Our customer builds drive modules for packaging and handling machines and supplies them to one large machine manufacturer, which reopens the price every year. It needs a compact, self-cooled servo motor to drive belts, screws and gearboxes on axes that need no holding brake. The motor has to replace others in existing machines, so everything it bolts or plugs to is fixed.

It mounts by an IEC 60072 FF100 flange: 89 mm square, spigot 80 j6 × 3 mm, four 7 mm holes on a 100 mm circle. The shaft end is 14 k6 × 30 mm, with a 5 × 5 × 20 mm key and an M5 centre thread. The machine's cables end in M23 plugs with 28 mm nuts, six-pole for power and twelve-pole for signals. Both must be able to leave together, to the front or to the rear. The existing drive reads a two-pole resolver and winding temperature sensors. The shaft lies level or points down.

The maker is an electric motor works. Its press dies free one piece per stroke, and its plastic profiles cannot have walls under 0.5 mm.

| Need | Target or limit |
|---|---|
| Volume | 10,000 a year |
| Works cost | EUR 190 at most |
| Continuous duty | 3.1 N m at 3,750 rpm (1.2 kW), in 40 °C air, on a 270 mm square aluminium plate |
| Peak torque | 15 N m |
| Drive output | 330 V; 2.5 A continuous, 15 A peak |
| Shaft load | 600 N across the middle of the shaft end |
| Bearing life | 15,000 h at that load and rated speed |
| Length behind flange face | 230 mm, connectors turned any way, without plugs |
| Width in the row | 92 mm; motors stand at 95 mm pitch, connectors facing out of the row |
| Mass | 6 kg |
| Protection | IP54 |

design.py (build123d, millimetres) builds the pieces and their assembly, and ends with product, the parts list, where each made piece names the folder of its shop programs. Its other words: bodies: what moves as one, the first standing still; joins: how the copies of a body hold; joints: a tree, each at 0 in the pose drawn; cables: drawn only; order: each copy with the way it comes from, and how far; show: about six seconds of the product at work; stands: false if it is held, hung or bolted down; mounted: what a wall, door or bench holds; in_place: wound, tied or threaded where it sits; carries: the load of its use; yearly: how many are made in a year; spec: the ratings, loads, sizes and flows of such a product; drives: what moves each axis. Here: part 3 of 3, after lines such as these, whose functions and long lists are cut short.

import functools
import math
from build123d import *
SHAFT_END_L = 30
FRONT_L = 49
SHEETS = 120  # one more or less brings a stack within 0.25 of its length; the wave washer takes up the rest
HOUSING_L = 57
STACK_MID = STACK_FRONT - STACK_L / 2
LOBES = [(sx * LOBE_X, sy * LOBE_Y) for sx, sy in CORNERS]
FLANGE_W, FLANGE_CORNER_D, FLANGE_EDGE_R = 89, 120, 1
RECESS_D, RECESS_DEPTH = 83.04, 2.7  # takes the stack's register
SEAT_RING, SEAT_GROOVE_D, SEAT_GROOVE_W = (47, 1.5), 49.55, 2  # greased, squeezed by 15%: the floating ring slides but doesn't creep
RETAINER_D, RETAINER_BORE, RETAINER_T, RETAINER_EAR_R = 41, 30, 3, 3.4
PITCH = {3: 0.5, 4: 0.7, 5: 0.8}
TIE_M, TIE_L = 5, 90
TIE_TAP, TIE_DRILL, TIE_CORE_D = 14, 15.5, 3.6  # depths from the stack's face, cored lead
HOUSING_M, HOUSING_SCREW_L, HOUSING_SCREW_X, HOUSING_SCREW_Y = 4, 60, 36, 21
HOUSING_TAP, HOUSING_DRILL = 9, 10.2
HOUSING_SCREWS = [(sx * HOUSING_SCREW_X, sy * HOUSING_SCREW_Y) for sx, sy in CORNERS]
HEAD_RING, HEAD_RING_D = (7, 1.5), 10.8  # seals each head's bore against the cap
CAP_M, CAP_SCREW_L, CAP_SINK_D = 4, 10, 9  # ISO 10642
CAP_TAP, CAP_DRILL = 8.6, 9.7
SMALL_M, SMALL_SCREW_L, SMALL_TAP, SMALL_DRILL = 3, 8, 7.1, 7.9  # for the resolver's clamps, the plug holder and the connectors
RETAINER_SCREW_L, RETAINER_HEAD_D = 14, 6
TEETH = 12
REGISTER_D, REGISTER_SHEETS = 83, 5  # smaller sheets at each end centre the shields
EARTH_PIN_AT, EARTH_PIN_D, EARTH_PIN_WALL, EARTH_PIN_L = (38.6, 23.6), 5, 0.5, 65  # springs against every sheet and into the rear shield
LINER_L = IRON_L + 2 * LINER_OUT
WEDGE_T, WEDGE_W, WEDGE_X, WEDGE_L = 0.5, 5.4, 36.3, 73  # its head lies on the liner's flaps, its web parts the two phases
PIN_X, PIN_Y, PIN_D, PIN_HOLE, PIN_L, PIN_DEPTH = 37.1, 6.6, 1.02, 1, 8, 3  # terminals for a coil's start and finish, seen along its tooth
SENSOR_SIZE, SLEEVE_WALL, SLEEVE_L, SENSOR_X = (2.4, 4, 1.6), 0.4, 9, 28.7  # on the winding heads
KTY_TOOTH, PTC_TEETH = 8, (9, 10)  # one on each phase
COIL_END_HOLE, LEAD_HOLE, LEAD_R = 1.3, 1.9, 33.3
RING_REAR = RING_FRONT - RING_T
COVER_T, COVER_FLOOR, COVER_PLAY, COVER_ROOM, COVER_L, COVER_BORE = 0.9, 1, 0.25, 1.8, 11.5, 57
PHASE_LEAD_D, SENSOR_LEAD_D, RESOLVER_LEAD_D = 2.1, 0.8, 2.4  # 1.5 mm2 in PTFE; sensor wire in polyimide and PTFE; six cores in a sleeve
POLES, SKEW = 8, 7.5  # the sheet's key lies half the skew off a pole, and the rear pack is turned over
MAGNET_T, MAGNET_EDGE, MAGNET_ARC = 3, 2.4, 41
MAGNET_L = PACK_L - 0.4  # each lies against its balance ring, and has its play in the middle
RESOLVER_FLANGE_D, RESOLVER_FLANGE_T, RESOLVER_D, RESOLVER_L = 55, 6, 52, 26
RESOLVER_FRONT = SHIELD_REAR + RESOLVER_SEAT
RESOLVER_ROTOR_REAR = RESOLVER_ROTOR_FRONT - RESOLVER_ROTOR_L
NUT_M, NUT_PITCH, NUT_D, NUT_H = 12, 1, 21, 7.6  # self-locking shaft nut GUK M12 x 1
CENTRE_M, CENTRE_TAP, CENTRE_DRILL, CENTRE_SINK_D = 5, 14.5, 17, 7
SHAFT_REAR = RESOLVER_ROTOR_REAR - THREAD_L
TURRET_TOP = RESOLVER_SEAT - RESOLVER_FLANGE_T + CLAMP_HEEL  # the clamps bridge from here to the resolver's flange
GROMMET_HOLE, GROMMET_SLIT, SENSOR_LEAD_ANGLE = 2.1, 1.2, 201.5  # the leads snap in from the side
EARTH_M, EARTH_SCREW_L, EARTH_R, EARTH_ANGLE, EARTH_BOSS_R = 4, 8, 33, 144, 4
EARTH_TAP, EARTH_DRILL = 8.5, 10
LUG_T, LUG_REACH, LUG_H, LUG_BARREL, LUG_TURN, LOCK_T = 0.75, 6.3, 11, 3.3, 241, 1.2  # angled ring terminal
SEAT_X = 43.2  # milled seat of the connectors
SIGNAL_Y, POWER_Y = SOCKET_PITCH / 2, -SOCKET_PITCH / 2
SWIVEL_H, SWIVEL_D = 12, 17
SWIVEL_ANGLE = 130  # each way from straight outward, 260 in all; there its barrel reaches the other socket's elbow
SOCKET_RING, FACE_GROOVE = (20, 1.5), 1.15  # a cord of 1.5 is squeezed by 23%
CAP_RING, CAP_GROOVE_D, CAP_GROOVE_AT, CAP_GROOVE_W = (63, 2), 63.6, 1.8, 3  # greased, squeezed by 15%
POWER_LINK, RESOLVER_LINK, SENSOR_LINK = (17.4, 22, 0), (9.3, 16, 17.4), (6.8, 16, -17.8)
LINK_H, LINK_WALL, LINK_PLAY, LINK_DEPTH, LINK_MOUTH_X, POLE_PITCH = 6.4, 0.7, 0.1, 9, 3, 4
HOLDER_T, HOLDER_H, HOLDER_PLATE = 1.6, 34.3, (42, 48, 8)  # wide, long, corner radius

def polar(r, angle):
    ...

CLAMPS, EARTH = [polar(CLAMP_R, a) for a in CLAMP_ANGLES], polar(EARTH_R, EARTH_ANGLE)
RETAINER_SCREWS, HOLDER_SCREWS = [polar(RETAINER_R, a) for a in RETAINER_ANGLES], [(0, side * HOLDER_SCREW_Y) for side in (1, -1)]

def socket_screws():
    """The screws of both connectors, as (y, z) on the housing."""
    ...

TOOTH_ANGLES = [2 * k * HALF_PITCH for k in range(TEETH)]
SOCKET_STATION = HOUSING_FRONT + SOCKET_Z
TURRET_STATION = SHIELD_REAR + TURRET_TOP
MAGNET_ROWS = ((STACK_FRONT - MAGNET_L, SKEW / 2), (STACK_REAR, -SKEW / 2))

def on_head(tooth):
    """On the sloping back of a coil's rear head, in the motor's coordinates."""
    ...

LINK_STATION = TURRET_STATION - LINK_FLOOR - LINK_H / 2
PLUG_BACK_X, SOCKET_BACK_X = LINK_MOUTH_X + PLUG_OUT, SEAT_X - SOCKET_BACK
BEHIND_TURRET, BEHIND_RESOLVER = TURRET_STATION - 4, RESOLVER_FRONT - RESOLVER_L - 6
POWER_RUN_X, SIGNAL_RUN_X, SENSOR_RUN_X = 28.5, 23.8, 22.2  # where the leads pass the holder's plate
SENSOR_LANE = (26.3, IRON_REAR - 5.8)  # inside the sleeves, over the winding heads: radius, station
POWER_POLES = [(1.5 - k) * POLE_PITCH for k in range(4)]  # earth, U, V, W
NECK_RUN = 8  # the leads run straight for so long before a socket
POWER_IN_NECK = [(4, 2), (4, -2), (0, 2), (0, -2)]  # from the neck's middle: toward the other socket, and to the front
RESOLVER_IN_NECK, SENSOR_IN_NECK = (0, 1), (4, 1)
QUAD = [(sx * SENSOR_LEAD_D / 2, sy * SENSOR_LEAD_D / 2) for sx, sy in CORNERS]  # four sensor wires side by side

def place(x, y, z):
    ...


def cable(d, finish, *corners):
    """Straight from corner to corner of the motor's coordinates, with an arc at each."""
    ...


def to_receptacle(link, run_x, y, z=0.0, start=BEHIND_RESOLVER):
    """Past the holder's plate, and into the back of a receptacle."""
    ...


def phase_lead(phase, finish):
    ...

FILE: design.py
def earth_lead(finish):
    x, y, _ = Vector(EARTH) + Vector(polar(LUG_REACH, LUG_TURN))
    mouth = TURRET_STATION - LUG_H
    return cable(PHASE_LEAD_D, finish, (x, y, mouth), (x, y, mouth - 4), *to_receptacle(POWER_LINK, POWER_RUN_X, POWER_POLES[0], start=BEHIND_RESOLVER - 4))


def into_neck(socket_y, inward, forward):
    """Straight into a socket's hollow neck, on the side away from the long screw; the contacts sit further on, in the head."""
    y, z = socket_y - math.copysign(inward, socket_y), SOCKET_STATION + forward
    return [(SOCKET_BACK_X - NECK_RUN, y, z), (SOCKET_BACK_X, y, z)]


def power_tail(pole, finish):
    """From the plug, over the plate's edge, to the power socket."""
    y = POWER_POLES[pole]
    return cable(PHASE_LEAD_D, finish, (PLUG_BACK_X, y, LINK_STATION), (HOLDER_PLATE[0] / 2, y, LINK_STATION), *into_neck(POWER_Y, *POWER_IN_NECK[pole]))


def resolver_tail():
    """Past the plate's edge, to the signal socket."""
    y, (_, end) = RESOLVER_LINK[2], into_neck(SIGNAL_Y, *RESOLVER_IN_NECK)
    return cable(RESOLVER_LEAD_D, "grey plastic", (PLUG_BACK_X, y, LINK_STATION), (SIGNAL_RUN_X, y, LINK_STATION), (SIGNAL_RUN_X, *end[1:]), end)


def sensor_tail():
    """Across, between the holder's guard and the power leads, to the signal socket."""
    y, (_, end) = SENSOR_LINK[2], into_neck(SIGNAL_Y, *SENSOR_IN_NECK)
    return cable(RESOLVER_LEAD_D, "white plastic", (PLUG_BACK_X, y, LINK_STATION), (SIGNAL_RUN_X, y, LINK_STATION), (SIGNAL_RUN_X, y, end[2]), (SIGNAL_RUN_X, *end[1:]), end)


def resolver_lead(angle=135, r=34):
    """Out of the resolver's side; its bow lets the stator be turned to set the zero."""
    z = RESOLVER_FRONT - RESOLVER_L / 2
    return cable(RESOLVER_LEAD_D, "grey plastic", (*polar(RESOLVER_D / 2, angle), z), (*polar(r, angle), z), (*polar(r, angle), z - 10),
                 *to_receptacle(RESOLVER_LINK, SIGNAL_RUN_X, 0, start=BEHIND_RESOLVER - 3))


def in_sleeve(tooth, x, y):
    return tuple((on_head(tooth) * Location((x, y, SLEEVE_WALL + SENSOR_SIZE[2] / 2))).position)

def sensor_lead(tooth, leg, wire):
    """Out of its sleeve, round to the bore of the connection ring, and through the grommet."""
    (u, v), (r, z) = QUAD[wire], SENSOR_LANE
    x, angle = leg * SENSOR_LEAD_D / 2, SENSOR_LEAD_ANGLE - math.degrees(v / r)
    lane = [(*polar(r + u, a), z + v) for a in range(round(TOOTH_ANGLES[tooth]) - 22, round(angle) + 8, -12)]
    under, hole = RING_REAR - COVER_ROOM + u, polar(LEAD_R + u, SENSOR_LEAD_ANGLE - math.degrees(v / LEAD_R))
    return cable(SENSOR_LEAD_D, "white plastic", in_sleeve(tooth, x, SENSOR_SIZE[1] / 2), in_sleeve(tooth, x, SLEEVE_L / 2 + 1.5), *lane, (*polar(r + u, angle), z + v),
                 (*polar(r + u, angle), under), (*hole, under), (*hole, BEHIND_TURRET), *to_receptacle(SENSOR_LINK, SENSOR_RUN_X + u, 3 * v, -3 * u))


def sensor_link(near, far):
    x = SENSOR_LEAD_D / 2
    return cable(SENSOR_LEAD_D, "white plastic", in_sleeve(far, x, SENSOR_SIZE[1] / 2), in_sleeve(far, x, SLEEVE_L / 2 + 1.5),
                 in_sleeve(near, x, -SLEEVE_L / 2 - 1.5), in_sleeve(near, x, -SENSOR_SIZE[1] / 2))


# ---------------------------------------------------------------- product


def copies(name, count):
    return [f"{name}-{k + 1}" for k in range(count)]


def made(folder, material, finish, **more):
    return {"folder": folder, "material": material, "finish": finish, **more}


def bought(name, material, finish, grams, **more):
    return {"bought": name, "material": material, "finish": finish, "grams": grams, **more}


def threads(m, places, start, end):
    return [{"male": False, "d": m, "pitch": PITCH[m], "from": [x, y, start], "to": [x, y, end]} for x, y in places]


def put(names, way, travel):
    return {"put": [names] if isinstance(names, str) else names, "from": way, "travel": travel}


def stacked(sheets):
    return [{"put": [sheets[0]]}, *[put(sheet, REAR, 5) for sheet in sheets[1:]]]


def swivel(name, y, other):
    """Both heads face the front. Each turns outward and on to the rear, and past either end while the other faces outward."""
    outward = math.copysign(90, -y)
    return {"name": f"{name.lower()} swivel", "type": "hinge", "on": "stator", "moves": f"{name.lower()} head", "at": place(SEAT_X + SWIVEL_H, y, SOCKET_STATION),
            "axis": CONNECTOR_SIDE, "range": [outward - SWIVEL_ANGLE, outward + SWIVEL_ANGLE], "after": {f"{other.lower()} swivel": -outward},
            "holds_by": [f"{name} connector-1", f"{name} connector head-1"]}


PAINT, DIE_CAST, IRON = "#414043 paint", "aluminium A380", "electrical steel M400-50A"
PROFILE_PLASTIC, FORMER_PLASTIC, HOLDER_PLASTIC, RUBBER = "PPSU", "PPS-GF40", "PBT-GF30 V0", "rubber FKM"  # for a winding of class F, 155 C, and a skin of 110 C
SPONGE = "foam"  # closed-cell silicone
RESOLVER = "frameless brushless resolver, size 21, two poles, 7 V 4 kHz, ratio 0.3"
POWER_SOCKET = "M23 angled power flange socket with a friction swivel, 6 pins, 630 V 28 A"
SIGNAL_SOCKET = "M23 angled signal flange socket with a friction swivel, 12 pins, 160 V 7 A"
FRONT, REAR, CONNECTOR_SIDE, ABOVE = (1, 0, 0), (-1, 0, 0), (0, 1, 0), (0, 0, 1)
STATOR_SHEETS, ROTOR_SHEETS = copies("Stator lamination", SHEETS), copies("Rotor lamination", SHEETS)
PACKS = {"front pack": ROTOR_SHEETS[:SHEETS // 2], "rear pack": ROTOR_SHEETS[SHEETS // 2:]}
REGISTERS = copies("Register lamination", 2 * REGISTER_SHEETS)
STACK = REGISTERS[:REGISTER_SHEETS] + STATOR_SHEETS + REGISTERS[REGISTER_SHEETS:]
MAGNETS, COILS, PINS = copies("Magnet", 2 * POLES), copies("Coil", TEETH), copies("Terminal pin", 2 * TEETH)
LINERS, WEDGES, SLEEVES = copies("Slot liner", TEETH), copies("Slot wedge", TEETH), copies("Sensor sleeve", 3)
BEADS = ["Temperature sensor-1", *copies("PTC bead", 2)]
LINK_NAMES = {"Winding": "4 poles at 4 mm, 600 V 16 A", "Resolver": "2 x 3 poles at 2.5 mm, 250 V 3 A", "Sensor": "2 x 2 poles at 2.5 mm, 250 V 3 A"}
EARTH_COLOUR, PHASE_COLOURS = "#9db52e plastic", ("brown plastic", "black plastic", "grey plastic")

product = {
    "name": "Compact brushless servo motor, 89 mm flange, 1.2 kW",
    "yearly": 10000,
    # The motor is masked and painted whole after its test; the coat is listed with each piece that it covers
    "pieces": {
        "Front shield": made("front_shield", DIE_CAST, PAINT, threads=threads(TIE_M, LOBES, RECESS_DEPTH - FRONT_L, TIE_TAP - FRONT_L)),
        "Stator lamination": made("stator_lamination", IRON, PAINT),
        "Register lamination": made("register_lamination", IRON, "steel"),
        "Earth pin": bought(f"slotted spring pin ISO 13337 {EARTH_PIN_D} x {EARTH_PIN_L}, light duty, bright", "spring steel", "bright steel", 3.4),
        "Coil former": made("coil_former", FORMER_PLASTIC, "#e6dfc8 plastic"),
        "Slot liner": made("slot_liner", PROFILE_PLASTIC, "#c98a2e plastic"),
        "Terminal former": made("terminal_former", FORMER_PLASTIC, "#e6dfc8 plastic"),
        "Terminal pin": bought(f"coil terminal pin {PIN_D} x {PIN_L}, knurled, tinned brass", "brass", "tin", 0.05),
        "Coil": bought("enamelled copper winding wire 0.63, class H, 75 turns, set in resin", "copper", "copper", 36.5),
        "Slot wedge": made("slot_wedge", PROFILE_PLASTIC, "#c98a2e plastic"),
        "Temperature sensor": bought("silicon temperature sensor KTY83-110, with two double-insulated leads", "epoxy", "blue plastic", 0.04),
        "PTC bead": bought("PTC thermistor 150 C, DIN 44081, with two double-insulated leads", "epoxy", "black plastic", 0.04),
        "Sensor sleeve": bought("shrink sleeve of polyester film and aramid paper, two layers, wall 0.4, class F, tested at 4 kV", "PET", "white plastic", 0.07),
        "Connection ring": made("connection_ring", "FR4", "green"),
        "Ring cover": made("ring_cover", FORMER_PLASTIC, "#e6dfc8 plastic"),
        "Shaft": made("shaft", "steel C45", "bright steel", threads=[
            {"male": True, "d": NUT_M, "pitch": NUT_PITCH, "from": [0, 0, RESOLVER_ROTOR_REAR], "to": [0, 0, SHAFT_REAR]},
            *threads(CENTRE_M, [(0, 0)], SHAFT_END_L, SHAFT_END_L - CENTRE_TAP)]),
        "Key": bought("parallel key DIN6885 A 5 x 5 x 20, steel C45", "steel C45", "bright steel", 3.7),
        "Balance ring": made("balance_ring", "aluminium 5052-H32", "aluminium"),
        "Rotor lamination": made("rotor_lamination", IRON, "steel"),
        "Magnet": bought(f"arc magnet NdFeB N45UH, 15 x {MAGNET_T} x {MAGNET_L}, nickel-plated", "neodymium", "nickel", 9.1),
        "Rotor wrap": bought("glass tape 0.1 in epoxy, three layers", "glass fibre and epoxy", "#c9b26b plastic", 7),
        "Wave washer": bought("wave spring washer for bearing 6204, 46.6 x 39.2 x 0.6, 90 N", "spring steel", "bright steel", 2.3, flexible=True),
        "Bearing O-ring": {"bought": "ORING {}x{}".format(*SEAT_RING), "material": RUBBER},
        "Front bearing inner ring": {"bought": "BEARING 6204", "grams": 30},
        "Front bearing outer ring": {"bought": "BEARING 6204", "grams": 76},
        "Rear shield": made("rear_shield", DIE_CAST, PAINT, threads=[
            *threads(HOUSING_M, HOUSING_SCREWS, 0, HOUSING_TAP),
            *threads(SMALL_M, CLAMPS + HOLDER_SCREWS, TURRET_TOP, TURRET_TOP + SMALL_TAP),
            *threads(EARTH_M, [EARTH], TURRET_TOP, TURRET_TOP + EARTH_TAP)]),
        "Rear bearing inner ring": {"bought": "BEARING 6202", "grams": 13},
        "Rear bearing outer ring": {"bought": "BEARING 6202", "grams": 32},
        "Bearing retainer": made("bearing_retainer", "steel DC01", "zinc steel", threads=threads(SMALL_M, RETAINER_SCREWS, 0, RETAINER_T)),
        "Retainer screw": {"bought": f"ISO4762 M{SMALL_M}x{RETAINER_SCREW_L}"},
        "Tie screw": {"bought": f"ISO4762 M{TIE_M}x{TIE_L}"},
        "Lead grommet": made("lead_grommet", RUBBER, "black rubber"),
        "Resolver spacer": made("resolver_spacer", "free-cutting steel 11SMnPb30", "blackened steel"),
        "Resolver rotor": bought(RESOLVER, "steel", "steel", 80),
        "Resolver stator": bought(RESOLVER, "steel", "steel", 150),
        "Resolver nut": bought(f"self-locking slotted shaft nut GUK M{NUT_M}x{NUT_PITCH}", "steel", "zinc steel", 10,
                               threads=[{"male": False, "d": NUT_M, "pitch": NUT_PITCH, "from": [0, 0, 0], "to": [0, 0, NUT_H]}]),
        "Synchro clamp": bought("synchro clamp with a heel, for a resolver's flange, 9 x 2.5, hole 3.2, hardened", "steel", "zinc steel", 1.1),
        "Clamp screw": {"bought": f"ISO4762 M{SMALL_M}x{SMALL_SCREW_L}"},
        "Earth lug": bought("bare crimp ring terminal M4, 1.5 mm2, angled 90 degrees", "copper, tinned", "tin", 0.7),
        "Lock washer": bought("spring lock washer M4, DIN 7980, square section, 4.1 x 7 x 1.2", "zinc steel", "zinc steel", 0.2),
        "Earth screw": {"bought": f"ISO4762 M{EARTH_M}x{EARTH_SCREW_L}"},
        "Plug holder": made("plug_holder", HOLDER_PLASTIC, "black plastic"),
        "Holder screw": {"bought": f"ISO4762 M{SMALL_M}x{SMALL_SCREW_L}"},
        **{f"{name} {half}": bought(f"keyed, latching wire-to-wire {half}, {kind}, 125 C", "PA6-GF30 V0", "#ece8dc plastic", 3 if name == "Winding" else 1)
           for name, kind in LINK_NAMES.items() for half in ("receptacle", "plug")},
        "Gasket": made("gasket", SPONGE, "black rubber"),
        "Rear housing": made("rear_housing", DIE_CAST, PAINT, threads=[
            *threads(CAP_M, LOBES, -HOUSING_L, CAP_TAP - HOUSING_L),
            *[{"male": False, "d": SMALL_M, "pitch": PITCH[SMALL_M], "from": [SEAT_X, y, z], "to": [SEAT_X - SMALL_TAP, y, z]} for y, z in socket_screws()]]),
        "Housing screw": {"bought": f"ISO4762 M{HOUSING_M}x{HOUSING_SCREW_L}"},
        "Screw O-ring": {"bought": "ORING {}x{}".format(*HEAD_RING), "material": RUBBER},
        "Connector O-ring": {"bought": "ORING {}x{}".format(*SOCKET_RING), "material": RUBBER},
        "Power connector": bought(POWER_SOCKET, "zinc", "nickel", 30),
        "Power connector head": bought(POWER_SOCKET, "zinc", "nickel", 65),
        "Signal connector": bought(SIGNAL_SOCKET, "zinc", "nickel", 30),
        "Signal connector head": bought(SIGNAL_SOCKET, "zinc", "nickel", 60),
        "Connector screw": {"bought": f"ISO4762 M{SMALL_M}x{SMALL_SCREW_L}"},
        "Cap": made("cap", DIE_CAST, PAINT),
        "Cap O-ring": {"bought": "ORING {}x{}".format(*CAP_RING), "material": RUBBER},
        "Cap screw": {"bought": f"ISO10642 M{CAP_M}x{CAP_SCREW_L}", "finish": "blackened steel"},
        "Warning label": bought("self-adhesive polyester label, hot surface, ISO 7010 W017", "PET", "#e8c23a plastic", 0.1),
        "Nameplate": bought("self-adhesive polyester rating label 32 x 34", "PET", "#b9bcc0 plastic", 0.15),
    },
    "bodies": {
        "stator": ["Front shield-1"],
        "rotor": ["Shaft-1", "Key-1", *copies("Balance ring", 2), *ROTOR_SHEETS, *MAGNETS, "Rotor wrap-1", "Front bearing inner ring-1",
                  "Rear bearing inner ring-1", "Resolver spacer-1", "Resolver rotor-1", "Resolver nut-1"],
        "power head": ["Power connector head-1"],
        "signal head": ["Signal connector head-1"],
    },
    # Screws go in with medium threadlocker (the earth screw dry, on its lock washer), and the stack's end faces get a film of
    # flange sealant; both come apart with hand tools, and no join names them
    "joins": [
        *[[a, b, "glue"] for sheets in (STACK, *PACKS.values()) for a, b in zip(sheets, sheets[1:])],  # bonding varnish
        *[["Earth pin-1", piece, "press"] for piece in (*STATOR_SHEETS, "Rear shield-1")],
        # Impregnating resin
        ["Coil former-1", STACK[0], "glue"],
        ["Terminal former-1", STACK[-1], "glue"],
        ["Ring cover-1", "Connection ring-1", "glue"],
        *[[coil, "Coil former-1", "glue"] for coil in COILS],
        *[[liner, piece, "glue"] for liner, *pieces in zip(LINERS, COILS, WEDGES) for piece in pieces],
        *[[sleeve, piece, "glue"] for sleeve, bead, tooth in zip(SLEEVES, BEADS, (KTY_TOOTH, *PTC_TEETH)) for piece in (bead, COILS[tooth])],
        *[[pin, "Terminal former-1", "press"] for pin in PINS],
        *[[pin, piece, "solder"] for k, pin in enumerate(PINS) for piece in (COILS[k // 2], "Connection ring-1")],
        *[[piece, "Shaft-1", "press"] for piece in (*ROTOR_SHEETS, *copies("Balance ring", 2), "Front bearing inner ring-1", "Rear bearing inner ring-1", "Key-1")],
        *[[magnet, f"Balance ring-{1 + k // POLES}", "glue"] for k, magnet in enumerate(MAGNETS)],
        *[["Rotor wrap-1", magnet, "glue"] for magnet in MAGNETS],
        ["Lead grommet-1", "Rear shield-1", "snap"],
        *[[f"{name} receptacle-1", piece, "snap"] for name in LINK_NAMES for piece in ("Plug holder-1", f"{name} plug-1")],
        ["Warning label-1", "Rear housing-1", "glue"],
        ["Nameplate-1", "Front shield-1", "glue"],
    ],
    "joints": [
        {"name": "shaft", "type": "hinge", "on": "stator", "moves": "rotor", "at": place(0, 0, STACK_MID), "axis": FRONT},
        swivel("Power", POWER_Y, "Signal"),
        swivel("Signal", SIGNAL_Y, "Power"),
    ],
    "drives": [{"joint": "shaft", "by": [STATOR_SHEETS[SHEETS // 4], MAGNETS[0]], "rated": 3.1, "peak": 15, "speed": 22500, "brake": False}],
    # The drive, in its own cabinet, holds the inverter, the resolver's converter and the stop circuit; the leads end at the two sockets.
    # Each socket is wired on the bench to its inner plugs, which pass its hole and are pushed home through the cap's opening.
    # Motor: inverter, 3 x 330 V, 2.5 A rated, 15 A peak; power socket, winding plug, three leads of 1.5 mm2 to the connection ring and its twelve coils.
    # Earth: power socket, winding plug, one lead of 1.5 mm2 to the lug on the rear shield's bare turret, and the earth pin from there to every sheet of the stack.
    # Resolver: the drive's 7 V 4 kHz reference, 50 mA, and its sine and cosine inputs; signal socket (six pins), resolver plug, three twisted pairs in a sleeve.
    # Winding temperature: the drive's 2 mA sensor input; signal socket (two pins), sensor plug, a pair to the KTY alone.
    # Overheating: the drive's 2.5 V PTC input; signal socket (two more pins), sensor plug, a pair to the two PTC beads in series.
    "cables": [
        *[phase_lead(phase, finish) for phase, finish in enumerate(PHASE_COLOURS)],
        earth_lead(EARTH_COLOUR),
        *[power_tail(pole, finish) for pole, finish in enumerate((EARTH_COLOUR, *PHASE_COLOURS))],
        resolver_lead(),
        resolver_tail(),
        sensor_tail(),
        sensor_lead(KTY_TOOTH, 1, 3),
        sensor_lead(KTY_TOOTH, -1, 2),
        sensor_lead(PTC_TEETH[0], -1, 0),
        sensor_link(*PTC_TEETH),
        sensor_lead(PTC_TEETH[1], -1, 1),
    ],
    "order": [
        {"group": "terminal former", "steps": [{"put": ["Terminal former-1"]}, put(PINS, REAR, 10)]},
        *[{"group": f"sensor {k + 1}", "steps": [{"put": [bead]}, put(sleeve, (0, *polar(1, TOOTH_ANGLES[tooth] + 90)), SLEEVE_L)]}
          for k, (sleeve, bead, tooth) in enumerate(zip(SLEEVES, BEADS, (KTY_TOOTH, *PTC_TEETH)))],
        {"group": "wound stator", "steps": [
            *stacked(STACK),  # on a mandrel in the bore
            put("Earth pin-1", FRONT, EARTH_PIN_L + 5),
            put("Coil former-1", FRONT, 15),
            put(LINERS, REAR, LINER_L + 5),
            put("@terminal former", REAR, 15),
            *[{"put": [coil], "in_place": "wound"} for coil in COILS],
            put(WEDGES, FRONT, WEDGE_L + 10),
            *[put(f"@sensor {k + 1}", REAR, 15) for k in range(len(BEADS))],
            put("Connection ring-1", REAR, 10),
            put("Ring cover-1", REAR, 15),
        ]},
        *[{"group": name, "steps": stacked(sheets)} for name, sheets in PACKS.items()],
        {"group": "rear bearing", "steps": [
            {"put": ["Rear shield-1"]},
            put(["Rear bearing inner ring-1", "Rear bearing outer ring-1"], FRONT, 30),
            put("Bearing retainer-1", FRONT, 20),
            put(copies("Retainer screw", 3), REAR, 30),
        ]},
        # Each bearing is pressed on by its inner ring, with the shaft's other end on the anvil; the front one is wider than the bore, so it follows the stator
        {"group": "rotor in stator", "steps": [
            {"put": ["Shaft-1"]},
            put("Balance ring-1", REAR, 140),
            *[put(f"@{name}", REAR, 135) for name in PACKS],
            put("Balance ring-2", REAR, 75),
            *[put(magnet, (0, *polar(1, MAGNET_ROWS[k // POLES][1] + k * 360 / POLES)), 10) for k, magnet in enumerate(MAGNETS)],
            {"put": ["Rotor wrap-1"], "in_place": "wound"},
            put("@rear bearing", REAR, 75),
            put("@wound stator", FRONT, 165),
            put(["Front bearing inner ring-1", "Front bearing outer ring-1"], FRONT, 60),
        ]},
        {"put": ["Front shield-1"]},
        put("Wave washer-1", REAR, 50),
        put("Bearing O-ring-1", REAR, 40),
        put("@rotor in stator", REAR, 85),
        put(copies("Tie screw", 4), REAR, 150),
        put("Lead grommet-1", REAR, 60),
        put("Resolver spacer-1", REAR, 50),
        put(["Resolver stator-1", "Resolver rotor-1"], REAR, 50),
        put("Resolver nut-1", REAR, 20),
        put(copies("Synchro clamp", len(CLAMPS)), REAR, 45),
        put(copies("Clamp screw", len(CLAMPS)), REAR, 50),
        put("Earth lug-1", REAR, 45),
        put("Lock washer-1", REAR, 45),
        put("Earth screw-1", REAR, 55),
        put("Plug holder-1", REAR, 45),
        put(copies("Holder screw", 2), REAR, 55),
        put([f"{name} receptacle-1" for name in LINK_NAMES], REAR, 15),
        put("Gasket-1", REAR, 65),
        put("Rear housing-1", REAR, 70),
        put(copies("Housing screw", 4), REAR, 70),
        put(copies("Connector O-ring", 2), CONNECTOR_SIDE, 10),
        *[put([f"{name} connector-1", f"{name} connector head-1"], CONNECTOR_SIDE, 45) for name in ("Power", "Signal")],
        *[put(copies("Connector screw", 8)[k:k + 4], CONNECTOR_SIDE, 50) for k in (0, 4)],
        *[{"put": [f"{name} plug-1"], "path": [[0, LINK_DEPTH + 1.5, 0], [-20, 0, 0]]} for name in LINK_NAMES],
        put(copies("Screw O-ring", 4), REAR, 10),
        {"group": "cap", "steps": [{"put": ["Cap-1"]}, put("Cap O-ring-1", FRONT, 10)]},
        put("@cap", REAR, 15),
        put(copies("Cap screw", 4), REAR, 25),
        put("Warning label-1", ABOVE, 10),
        put("Nameplate-1", CONNECTOR_SIDE, 10),
        put("Key-1", CONNECTOR_SIDE, 10),
    ],
    "show": [
        {"move": {"shaft": 180}, "seconds": 1},
        {"move": {"shaft": 90}, "seconds": 0.7},
        {"move": {"shaft": 1170}, "seconds": 2.5, "steady": True},
        {"move": {"shaft": 0}, "seconds": 2},
    ],
    "carries": [{"on": ["Shaft-1"], "newtons": 600}],
    "stands": False,
    "mounted": ["Front shield-1"],
    "spec": {
        "size": [233, None, FLANGE_W],  # without the sockets
        "grams": 5200,
        "volts": 330,  # from the inverter, never from the mains: the drive holds the fuses, and trips on current and on the winding's sensors
        "watts": 1200,
        "ip": 54,
        "mates": [["Front shield-1", "PCD 100"]],
        "loads": [{"on": "Shaft-1", "newtons": 600, "way": [0, 0, -1], "at": place(0, 0, SHAFT_END_L / 2)}, {"joint": "shaft", "newton_metres": 15}],
    },
}
